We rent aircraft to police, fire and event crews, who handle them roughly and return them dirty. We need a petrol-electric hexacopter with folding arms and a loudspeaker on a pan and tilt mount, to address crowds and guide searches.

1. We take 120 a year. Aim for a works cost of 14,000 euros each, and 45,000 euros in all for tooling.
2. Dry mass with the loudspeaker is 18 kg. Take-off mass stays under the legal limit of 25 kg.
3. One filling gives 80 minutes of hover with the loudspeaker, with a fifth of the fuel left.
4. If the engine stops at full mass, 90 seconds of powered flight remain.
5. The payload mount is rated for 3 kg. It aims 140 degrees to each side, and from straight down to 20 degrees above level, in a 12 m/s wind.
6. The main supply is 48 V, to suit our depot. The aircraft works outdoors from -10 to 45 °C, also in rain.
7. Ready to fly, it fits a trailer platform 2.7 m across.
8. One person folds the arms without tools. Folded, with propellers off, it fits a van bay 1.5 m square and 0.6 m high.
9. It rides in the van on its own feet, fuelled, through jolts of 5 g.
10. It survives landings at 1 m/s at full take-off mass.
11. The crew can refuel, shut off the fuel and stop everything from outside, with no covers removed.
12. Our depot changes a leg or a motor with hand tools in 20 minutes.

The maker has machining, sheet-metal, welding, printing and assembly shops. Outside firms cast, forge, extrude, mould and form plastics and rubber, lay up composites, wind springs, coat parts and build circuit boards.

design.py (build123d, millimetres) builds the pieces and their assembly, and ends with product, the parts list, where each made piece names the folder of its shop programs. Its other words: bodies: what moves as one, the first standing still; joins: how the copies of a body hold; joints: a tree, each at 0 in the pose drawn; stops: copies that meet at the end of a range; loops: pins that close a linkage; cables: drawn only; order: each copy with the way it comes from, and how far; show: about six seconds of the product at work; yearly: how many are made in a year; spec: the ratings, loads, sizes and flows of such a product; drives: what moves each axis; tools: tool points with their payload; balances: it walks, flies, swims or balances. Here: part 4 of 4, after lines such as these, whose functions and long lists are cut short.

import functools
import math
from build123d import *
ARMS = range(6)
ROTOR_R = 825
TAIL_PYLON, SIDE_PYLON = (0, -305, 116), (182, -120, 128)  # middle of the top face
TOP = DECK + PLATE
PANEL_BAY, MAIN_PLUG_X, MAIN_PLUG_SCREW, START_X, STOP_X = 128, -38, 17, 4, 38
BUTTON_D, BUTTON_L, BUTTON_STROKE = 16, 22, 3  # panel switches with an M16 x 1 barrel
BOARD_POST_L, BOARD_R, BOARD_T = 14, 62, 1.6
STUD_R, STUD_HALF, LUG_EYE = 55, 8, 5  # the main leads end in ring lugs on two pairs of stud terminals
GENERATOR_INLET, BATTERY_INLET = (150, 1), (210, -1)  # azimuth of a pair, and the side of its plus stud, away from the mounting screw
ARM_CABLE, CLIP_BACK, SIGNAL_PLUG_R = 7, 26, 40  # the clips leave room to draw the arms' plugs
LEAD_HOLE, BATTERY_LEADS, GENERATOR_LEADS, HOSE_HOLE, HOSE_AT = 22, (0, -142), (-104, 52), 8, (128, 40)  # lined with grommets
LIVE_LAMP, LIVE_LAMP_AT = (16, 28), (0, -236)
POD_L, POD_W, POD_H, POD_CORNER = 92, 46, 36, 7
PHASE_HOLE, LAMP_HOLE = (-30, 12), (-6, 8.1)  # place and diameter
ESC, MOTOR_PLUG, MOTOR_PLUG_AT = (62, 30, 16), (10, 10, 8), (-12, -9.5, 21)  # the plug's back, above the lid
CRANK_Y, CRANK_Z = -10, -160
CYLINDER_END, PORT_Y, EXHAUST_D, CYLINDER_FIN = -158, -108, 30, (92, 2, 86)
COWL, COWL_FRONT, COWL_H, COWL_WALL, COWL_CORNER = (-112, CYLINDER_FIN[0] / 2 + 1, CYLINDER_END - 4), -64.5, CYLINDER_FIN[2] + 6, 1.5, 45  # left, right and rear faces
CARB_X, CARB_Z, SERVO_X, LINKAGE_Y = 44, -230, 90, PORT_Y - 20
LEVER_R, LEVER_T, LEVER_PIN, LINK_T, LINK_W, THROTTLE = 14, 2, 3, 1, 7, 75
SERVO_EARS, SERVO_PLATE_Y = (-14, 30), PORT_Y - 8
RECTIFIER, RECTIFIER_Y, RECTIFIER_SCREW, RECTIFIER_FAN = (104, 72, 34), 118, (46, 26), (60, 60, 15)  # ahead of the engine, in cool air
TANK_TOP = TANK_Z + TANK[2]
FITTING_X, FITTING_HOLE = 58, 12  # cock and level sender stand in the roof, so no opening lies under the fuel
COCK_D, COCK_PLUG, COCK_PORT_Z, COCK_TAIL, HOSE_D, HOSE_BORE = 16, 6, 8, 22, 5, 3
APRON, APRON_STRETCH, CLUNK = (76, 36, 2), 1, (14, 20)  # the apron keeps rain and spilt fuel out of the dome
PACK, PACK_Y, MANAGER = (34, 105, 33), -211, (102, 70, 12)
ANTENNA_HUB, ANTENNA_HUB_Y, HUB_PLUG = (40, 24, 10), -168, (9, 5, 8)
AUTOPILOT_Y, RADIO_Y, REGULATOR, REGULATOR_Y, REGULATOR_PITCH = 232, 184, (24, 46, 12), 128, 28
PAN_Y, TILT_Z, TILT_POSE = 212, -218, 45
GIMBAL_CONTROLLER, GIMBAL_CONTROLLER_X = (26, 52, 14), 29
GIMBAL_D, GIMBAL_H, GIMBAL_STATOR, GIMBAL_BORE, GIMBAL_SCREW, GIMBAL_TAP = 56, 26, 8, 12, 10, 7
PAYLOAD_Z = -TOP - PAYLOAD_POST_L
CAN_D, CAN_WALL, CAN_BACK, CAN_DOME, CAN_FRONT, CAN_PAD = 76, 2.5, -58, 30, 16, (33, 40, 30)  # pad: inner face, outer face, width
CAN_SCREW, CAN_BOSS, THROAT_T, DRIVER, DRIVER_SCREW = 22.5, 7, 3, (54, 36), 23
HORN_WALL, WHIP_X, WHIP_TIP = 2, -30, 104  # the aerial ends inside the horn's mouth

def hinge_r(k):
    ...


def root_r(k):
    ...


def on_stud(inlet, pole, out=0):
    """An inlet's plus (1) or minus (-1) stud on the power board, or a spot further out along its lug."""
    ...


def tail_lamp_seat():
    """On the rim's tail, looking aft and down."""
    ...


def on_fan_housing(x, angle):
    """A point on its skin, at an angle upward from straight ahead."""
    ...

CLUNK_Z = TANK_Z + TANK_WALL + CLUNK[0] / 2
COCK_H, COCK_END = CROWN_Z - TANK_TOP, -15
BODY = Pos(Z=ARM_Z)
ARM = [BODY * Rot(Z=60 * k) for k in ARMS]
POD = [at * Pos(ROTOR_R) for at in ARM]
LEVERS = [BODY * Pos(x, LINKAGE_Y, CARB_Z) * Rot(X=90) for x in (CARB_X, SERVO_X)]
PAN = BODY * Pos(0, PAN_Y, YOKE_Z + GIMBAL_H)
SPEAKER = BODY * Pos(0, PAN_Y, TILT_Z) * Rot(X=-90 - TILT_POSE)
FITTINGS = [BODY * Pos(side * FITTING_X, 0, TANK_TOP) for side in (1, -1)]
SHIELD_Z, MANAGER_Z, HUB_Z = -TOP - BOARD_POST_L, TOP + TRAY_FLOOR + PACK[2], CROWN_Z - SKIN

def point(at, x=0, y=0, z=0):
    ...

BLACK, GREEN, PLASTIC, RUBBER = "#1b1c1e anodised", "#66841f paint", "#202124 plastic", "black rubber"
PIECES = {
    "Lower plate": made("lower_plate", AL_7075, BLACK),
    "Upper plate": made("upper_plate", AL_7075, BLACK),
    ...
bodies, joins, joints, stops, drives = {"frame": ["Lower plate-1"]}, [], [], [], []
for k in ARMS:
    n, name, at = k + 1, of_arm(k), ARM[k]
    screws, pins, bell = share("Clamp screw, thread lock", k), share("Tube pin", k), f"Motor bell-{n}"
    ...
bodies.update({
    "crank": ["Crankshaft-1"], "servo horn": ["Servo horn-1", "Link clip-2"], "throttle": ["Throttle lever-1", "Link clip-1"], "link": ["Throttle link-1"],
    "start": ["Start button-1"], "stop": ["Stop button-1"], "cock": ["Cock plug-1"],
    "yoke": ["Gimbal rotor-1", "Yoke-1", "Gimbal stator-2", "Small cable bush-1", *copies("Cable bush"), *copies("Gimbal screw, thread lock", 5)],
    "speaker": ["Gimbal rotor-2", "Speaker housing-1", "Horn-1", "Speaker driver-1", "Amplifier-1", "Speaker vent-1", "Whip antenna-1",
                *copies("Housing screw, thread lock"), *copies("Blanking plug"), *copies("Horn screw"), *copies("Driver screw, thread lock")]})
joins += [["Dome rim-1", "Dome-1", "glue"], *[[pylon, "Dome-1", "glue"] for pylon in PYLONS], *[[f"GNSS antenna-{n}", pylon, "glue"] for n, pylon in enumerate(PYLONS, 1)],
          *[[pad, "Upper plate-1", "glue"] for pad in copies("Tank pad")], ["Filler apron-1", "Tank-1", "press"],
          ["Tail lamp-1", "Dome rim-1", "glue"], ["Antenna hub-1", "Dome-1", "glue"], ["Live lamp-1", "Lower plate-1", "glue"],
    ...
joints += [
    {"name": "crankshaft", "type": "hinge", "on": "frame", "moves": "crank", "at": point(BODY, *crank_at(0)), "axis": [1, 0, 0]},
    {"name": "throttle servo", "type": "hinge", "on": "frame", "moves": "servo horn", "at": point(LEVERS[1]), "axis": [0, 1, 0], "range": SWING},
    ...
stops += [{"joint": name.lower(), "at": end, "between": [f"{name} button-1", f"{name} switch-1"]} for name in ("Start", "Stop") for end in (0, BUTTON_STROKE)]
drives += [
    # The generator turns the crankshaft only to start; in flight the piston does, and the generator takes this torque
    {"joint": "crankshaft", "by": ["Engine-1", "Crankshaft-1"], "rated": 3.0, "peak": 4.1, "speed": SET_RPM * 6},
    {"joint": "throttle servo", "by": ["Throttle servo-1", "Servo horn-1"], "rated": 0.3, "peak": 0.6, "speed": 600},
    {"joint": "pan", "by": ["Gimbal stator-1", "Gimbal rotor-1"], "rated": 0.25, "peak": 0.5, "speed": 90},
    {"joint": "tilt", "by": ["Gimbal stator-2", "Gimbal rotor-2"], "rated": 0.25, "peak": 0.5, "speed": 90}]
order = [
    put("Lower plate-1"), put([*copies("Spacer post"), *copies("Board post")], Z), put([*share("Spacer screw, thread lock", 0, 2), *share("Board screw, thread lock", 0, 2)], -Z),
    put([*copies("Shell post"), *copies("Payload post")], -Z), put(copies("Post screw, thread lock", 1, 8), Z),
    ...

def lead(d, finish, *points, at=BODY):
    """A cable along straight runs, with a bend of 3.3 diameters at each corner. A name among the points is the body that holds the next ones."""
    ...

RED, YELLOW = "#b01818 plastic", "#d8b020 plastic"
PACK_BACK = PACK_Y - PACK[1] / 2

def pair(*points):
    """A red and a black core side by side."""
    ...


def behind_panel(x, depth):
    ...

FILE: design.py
def waves(start, count, high):
    """Corners of a lead that is laid in waves along a tube, to give slack."""
    return [(start + WAVE_RUN * n, high * (-1) ** n if n else high - 2) for n in range(count)]


WAVE_RUN = 42
MANAGER_FRONT, MANAGER_TOP, MANAGER_MIDDLE = PACK_Y + MANAGER[1] / 2, MANAGER_Z + MANAGER[2], MANAGER_Z + MANAGER[2] / 2
RECTIFIER_SIDE, RECTIFIER_FRONT, HUB_MIDDLE = RECTIFIER[0] / 2, RECTIFIER_Y + RECTIFIER[1] / 2, HUB_Z - ANTENNA_HUB[2] / 2
SERVO_LEAD_Y, PLUG_LEAD_Y, PLUG_LEAD_Z = SERVO_PLATE_Y + 14, CYLINDER_END - 28, CRANK_Z - COWL_H / 2 - 8

# Rails
#   48 V bus: generator through the rectifier, 58 A; three 4-cell packs in series through the battery manager and the fused main plug, 100 A for seconds.
#     The leads are 10 AWG, with crimped ring lugs on the board's 85 A studs: M5 for plus, M4 for minus. The controller is set to 50 V, which keeps the cells at 4.17 V.
#     The manager holds the charge to 4 A, balances the twelve cells, reads the three thermistors and reports to the autopilot. It feeds the live lamp.
#   48 V arms: power board to each speed controller, 8 A in hover and 22 A at most, each through its own 30 A fuse on the board. 14 AWG twin lead in a braided sleeve, XT60; the pod's lamp hangs on it. A PWM pair runs beside it.
#     Both lie in waves, with 55 of slack for the 41 that a fold takes.
#   48 V auxiliary: each regulator has its own fuse on the board (2 A, 3 A, 2 A), so that no one short takes the autopilot's two supplies.
#   5.3 V, twice 5 A: autopilot, and through it the radio, the level sender and the hub with three antennas and the tail lamp.
#   12 V, 8 A: the payload alone, gimbal controller and amplifier, so that no fault of theirs reaches the radio.
# Drives and inputs
#   Rotor motors: three phase leads each from the speed controller in the pod, which takes PWM from the autopilot by way of the board.
#   Generator: three phases to the rectifier, which starts it, drives the throttle servo and cuts the ignition.
#   Pan and tilt motors with their encoders: from the gimbal controller, which the radio commands, through the hollow shafts.
#   Level sender: to the autopilot, which warns the pilot and turns home on the last fifth of the fuel.
#   Stopping: the stop button cuts the ignition with one contact and opens the manager's switch with the other, which leaves the bus dead.
#     Ignition cut and disarm also come by radio; the main plug isolates the battery, and the cock shuts off the fuel.
cables = []
for k in ARMS:
    root, hinge, arm, esc = root_r(k), hinge_r(k), f"arm {k + 1}", ESC[0] / 2
    past_clip = root - CLIP_BACK + 7
    for d, y, high, start in ((ARM_CABLE, 0, 15, [(BOARD_R + 6, 0, 0), (past_clip, 0, 0)]), (2, -6.5, 11, [(SIGNAL_PLUG_R, 0, -1), (SIGNAL_PLUG_R, 0, 9), (past_clip, 0, 9)])):
        past_bolt, inner, outer = -7 if y else 7, waves(hinge - 180, 4, high), waves(hinge + 54, 7, high)
        cables.append(lead(d, RUBBER, *start, (root + 2, past_bolt, 0), (root + 22, past_bolt, 0), *[(x, y, z) for x, z in inner], (hinge - 30, y, 0),
                           arm, (hinge + 30, y, 0), *[(x, y, z) for x, z in outer], (outer[-1][0] + 32, y, -6), (ROTOR_R - esc, y, -6), at=ARM[k]))
    plug_x, plug_y, plug_z = MOTOR_PLUG_AT[0], MOTOR_PLUG_AT[1], MOTOR_PLUG_AT[2] - POD_H / 2
    cables += [lead(2.5, RUBBER, arm, (PHASE_HOLE[0] + 0.5, y, POD_H / 2 + 6), (PHASE_HOLE[0] + 0.5, y, plug_z), (0, 13 + y, plug_z), (24 + y, 13 + y, plug_z),
                    (24 + y, plug_y - y, plug_z), (plug_x, plug_y - y, plug_z), at=POD[k]) for y in (-2.8, 0, 2.8)]
    cables += [lead(1.2, colour, arm, (POD_L / 2 - 8, y, LAMP_HOLE[0]), (33.5, y, LAMP_HOLE[0]), (33.5, y, 9), (14, 6 + y, 9), (2, plug_y + y, plug_z + 3), (plug_x, plug_y + y, plug_z + 3),
                    at=POD[k]) for y, colour in ((-1, RED), (1, RUBBER))]
(gx, gy), (bx, by) = GENERATOR_LEADS, BATTERY_LEADS
cables += [
    lead(10, RUBBER, (108, CRANK_Y, -107), (108, CRANK_Y, -70), (108, RECTIFIER_Y, -40), (RECTIFIER_SIDE, RECTIFIER_Y, -40)),
    *[lead(5.5, colour, (-RECTIFIER_SIDE, y, -45), (gx + u, y, -45), (gx + u, gy + v, -45), (gx + u, gy + v, 1), (*on_stud(GENERATOR_INLET, pole, LUG_EYE), 1))
      for y, u, v, pole, colour in ((98, 4.5, 3.5, -1, RUBBER), (106, -1.5, -4.5, 1, RED))],
    *[lead(5.5, RED, (side * 43, PACK_BACK, 42), (side * 43, -283, 42), (side * 6, -283, 42), (side * 6, PACK_BACK, 42)) for side in (-1, 1)],
    *[lead(5.5, colour, (x, PACK_BACK, 52), (x, -283, 52), (x, -283, 90), (x, -236, 90), (x, -236, MANAGER_TOP)) for x, colour in ((-24, RED), (24, RUBBER))],
    *[lead(3, "white plastic", (x, -166, MANAGER_Z), (x, -166, 82), (x, -188, 82), (x, -188, MANAGER_TOP)) for x in (-PACK[0], 14, PACK[0])],
    lead(5.5, RED, (bx - 4, MANAGER_FRONT, MANAGER_MIDDLE), (bx - 4, by + 2, MANAGER_MIDDLE), (bx - 4, by + 2, -10), (-46, -92, -10), (-90, -92, -10),
         behind_panel(MAIN_PLUG_X + 5.5, 58), behind_panel(MAIN_PLUG_X + 5.5, 36)),
    lead(5.5, RED, behind_panel(MAIN_PLUG_X - 5.5, 36), behind_panel(MAIN_PLUG_X - 5.5, 56), (*on_stud(BATTERY_INLET, 1, LUG_EYE), 1)),
    lead(5.5, RUBBER, (bx + 4, MANAGER_FRONT, MANAGER_MIDDLE), (bx + 4, by + 2, MANAGER_MIDDLE), (bx + 4, by + 2, -10), (-40, -84, -10), (-93, -84, -10), (-93, -54, 1),
         (*on_stud(BATTERY_INLET, -1, LUG_EYE), 1)),
    lead(2.5, RUBBER, (9, MANAGER_FRONT, MANAGER_MIDDLE), (9, -152, MANAGER_MIDDLE), (3, by - 5, 36), (3, by - 5, 0), (*LIVE_LAMP_AT, 0), (*LIVE_LAMP_AT, 6 - TOP)),
    lead(2.5, RUBBER, (-9, MANAGER_FRONT, MANAGER_MIDDLE), (-9, -152, MANAGER_MIDDLE), (-3, by - 5, 36), (-3, by - 5, 10), (-30, -128, 14), (-80, -122, 14), behind_panel(STOP_X + 3, 40),
         behind_panel(STOP_X + 3, BUTTON_L)),
    *[lead(2.5, RUBBER, behind_panel(x, BUTTON_L), behind_panel(x, depth), (gx + u, -76, 14), (gx + u, gy + v, 14), (gx + u, gy + v, -32), (gx + u, 120 - u, -32),
           (-RECTIFIER_SIDE, 120 - u, -32)) for x, depth, u, v in ((START_X + 4, 42, -6.5, 1), (STOP_X - 4, 48, -3, 6.5))],
    lead(3, RUBBER, (MANAGER[0] / 2, -190, MANAGER_MIDDLE), (100, -190, MANAGER_MIDDLE), (138, -130, 68), (138, 150, 68), (41, 236, 68), (41, 236, 56)),
    *[core for side in (-1, 0, 1) for core in pair((side * 11, BOARD_R - 5, 0), (side * 11, 72, 0), (side * REGULATOR_PITCH, 94, -14), (side * REGULATOR_PITCH, 105, -14))],
    *[core for side in (-1, 1) for core in pair((side * 22, 140, -8), (side * 22, 140, 68), (side * 30, 222, 68), (side * 30, 222, 56))],
    *pair((0, 151, -14), (0, 178, -14), (0, 178, -46), (20, 194, -66), (20, 194, PAYLOAD_Z + GIMBAL_CONTROLLER[2])),
    lead(2, RUBBER, (12, RADIO_Y - 20, 47), (12, 154, 47), (12, 154, 5), (12, 178, 5), (12, 178, -44), (30, 194, -58), (30, 194, PAYLOAD_Z + GIMBAL_CONTROLLER[2])),
    lead(4, RUBBER, (-41, 216, 56), (-41, 216, 78), (-11, 136, 78), (-11, 136, 14), (-11, 14, 14), (-11, 14, -1)),
    lead(2.5, RUBBER, (40, RADIO_Y, 47), (58, RADIO_Y, 47), (58, AUTOPILOT_Y, 47), (47, AUTOPILOT_Y, 47)),
    *[lead(3, RUBBER, (side * SIDE_PYLON[0], SIDE_PYLON[1], SIDE_PYLON[2] - 8), (side * SIDE_PYLON[0], SIDE_PYLON[1], 68), (side * 120, -158, 88), (side * 40, ANTENNA_HUB_Y, HUB_MIDDLE),
           (side * ANTENNA_HUB[0] / 2, ANTENNA_HUB_Y, HUB_MIDDLE)) for side in (-1, 1)],
    lead(3, RUBBER, (0, TAIL_PYLON[1], TAIL_PYLON[2] - 8), (0, TAIL_PYLON[1], 74), (0, -280, 74), (0, -262, 104), (0, -200, HUB_MIDDLE), (0, ANTENNA_HUB_Y - ANTENNA_HUB[1] / 2, HUB_MIDDLE)),
    lead(2.5, RUBBER, *[tail_lamp_seat().offset(-back).origin for back in (6, 22)], (10, -280, 70), (10, -262, 104), (10, -200, HUB_MIDDLE), (10, ANTENNA_HUB_Y - ANTENNA_HUB[1] / 2, HUB_MIDDLE)),
    # A loop in the hub's lead lets the dome rise far enough to unplug it
    lead(3, RUBBER, (0, ANTENNA_HUB_Y, HUB_Z - ANTENNA_HUB[2] - HUB_PLUG[2] / 2), (0, ANTENNA_HUB_Y, 96), (-66, ANTENNA_HUB_Y, 92), (-70, -250, 56), (-100, -250, 56), (-140, -130, 56),
         (-140, 150, 74), (-60, 248, 74), (-32, 248, 74), (-32, 248, 56)),
    lead(2.5, RUBBER, (-FITTING_X - 10, 0, TANK_TOP + 7), (-128, 0, TANK_TOP + 5), (-128, 40, 68), (-128, 150, 68), (-41, 236, 68), (-41, 236, 56)),
    lead(3, RUBBER, (-17, RECTIFIER_FRONT, -34), (-17, 168, -34), (-17, 168, 8), (2, 120, 14), (2, 10, 14), (11, -14, 14), (11, -14, -1)),
    lead(2.5, RUBBER, (RECTIFIER_SIDE, 92, -50), (96, 84, -60), (122, 20, -120), (122, SERVO_LEAD_Y, -150), (122, SERVO_LEAD_Y, CARB_Z + 8), (SERVO_X + 8, SERVO_LEAD_Y, CARB_Z + 8)),
    lead(3, RUBBER, (-RECTIFIER_SIDE, 88, -52), (-80, 88, -56), (-80, 70, -139), on_fan_housing(-80, 20)),
    lead(5, RUBBER, (0, PLUG_LEAD_Y, -194), (0, PLUG_LEAD_Y, PLUG_LEAD_Z), (-70, CYLINDER_END, PLUG_LEAD_Z), (-70, -70, PLUG_LEAD_Z), on_fan_housing(-70, -124)),
    lead(HOSE_D, YELLOW, (FITTING_X, 0, TANK_TOP + COCK_END), (FITTING_X, 0, 62), (FITTING_X, 56, CLUNK_Z + 4), (0, 62, CLUNK_Z), (0, CLUNK[1] / 2 + 5, CLUNK_Z)),
    lead(HOSE_D, RUBBER, (FITTING_X + COCK_TAIL, 0, TANK_TOP + COCK_PORT_Z), (96, 0, TANK_TOP + COCK_PORT_Z), (*HOSE_AT, TANK_TOP + 4), (*HOSE_AT, -190), (100, 40, CARB_Z - 4),
         (CARB_X, -40, CARB_Z), (CARB_X, PORT_Y + 26, CARB_Z)),
    lead(2.5, RUBBER, (42, PAN_Y, -85), (54, PAN_Y, -85), (54, PAN_Y, -115), (GIMBAL_D / 2, PAN_Y, -115)),
    lead(2.5, RUBBER, (16, PAN_Y + 2, -85), (2, PAN_Y + 2, -85), (2, PAN_Y + 2, -112), "yoke", (2, PAN_Y + 2, -151), (-38, PAN_Y + 8, -151), (-61, PAN_Y + 8, -172),
         (-61, PAN_Y + 8, TILT_Z + 27)),
    lead(2.5, RUBBER, (-8, 151, -14), (-8, 176, -14), (-8, 176, -62), (-2, PAN_Y - 2, -70), (-2, PAN_Y - 2, -112),
         "yoke", (-2, PAN_Y - 2, -149), (-34, PAN_Y, -149), (-56, PAN_Y, -178), (-78, PAN_Y, -178), (-78, PAN_Y, TILT_Z), (-64, PAN_Y, TILT_Z),
         "speaker", (-30, PAN_Y, TILT_Z), (-30, PAN_Y - 23, TILT_Z + 23), (-23, PAN_Y - 27, TILT_Z + 27)),
    lead(1.8, RUBBER, "speaker", (WHIP_X, 0, CAN_FRONT + THROAT_T), (WHIP_X, 0, 8), (-29, 6, -4), (-29, 6, -37), (-22, 6, -37), at=SPEAKER),
    *[lead(1.2, colour, "speaker", (22.8, y, -37), (31, y, -37), (31, y, -11), (26.8, y, -11), at=SPEAKER) for y, colour in ((-2, RED), (2, RUBBER))],
]


def spin(turns):
    return {**{f"rotor {k + 1}": 360 * turns for k in ARMS}, "crankshaft": 720 * turns}


product = {
    "name": "Hybrid hexacopter drone with loudspeaker payload",
    "yearly": 120,
    "pieces": PIECES,
    "bodies": bodies,
    "joins": joins,
    "joints": joints,
    "stops": stops,
    "loops": [{"between": ["link", "throttle"], "at": point(LEVERS[0], 0, LEVER_R, LEVER_T), "axis": [0, 1, 0]}],
    "drives": drives,
    "tools": [{"on": "Damper plate-1", "at": point(PAN), "payload_kg": 3}],  # the mount's rating; the loudspeaker as drawn is part of it
    "balances": True,
    "cables": cables,
    "order": order,
    "show": [
        {"move": {**spin(2), "throttle servo": 30}, "seconds": 1.5, "steady": True},
        {"move": {**spin(5), "pan": 50, "tilt": 25}, "seconds": 1.5, "steady": True},
        {"move": {**spin(8), "pan": -50, "tilt": -8, "throttle servo": -10}, "seconds": 1.5, "steady": True},
        {"move": {**spin(11), "pan": 0, "tilt": 0, "throttle servo": 0}, "seconds": 1.5, "steady": True}],
    # Take-off mass is 23.3 kg at most, up to 45 C at sea level; the watts are those of its hover at 15 C.
    "spec": {"grams": 18000, "volts": 48, "watts": 2280, "use": "aircraft, outdoor", "celsius": [-10, 45], "rpm": 2200,
             # From the filler to the cock's hose tail; the carburettor's own pump draws it on through the hose
             "flows": [{"of": "petrol", "bar": 0, "in": point(BODY, z=TANK_TOP), "out": point(FITTINGS[0], COCK_TAIL - 2, 0, COCK_PORT_Z),
                        "open": {"fuel cock": 0}, "shut": {"fuel cock": 90}, "bore": 2.5}]},
}
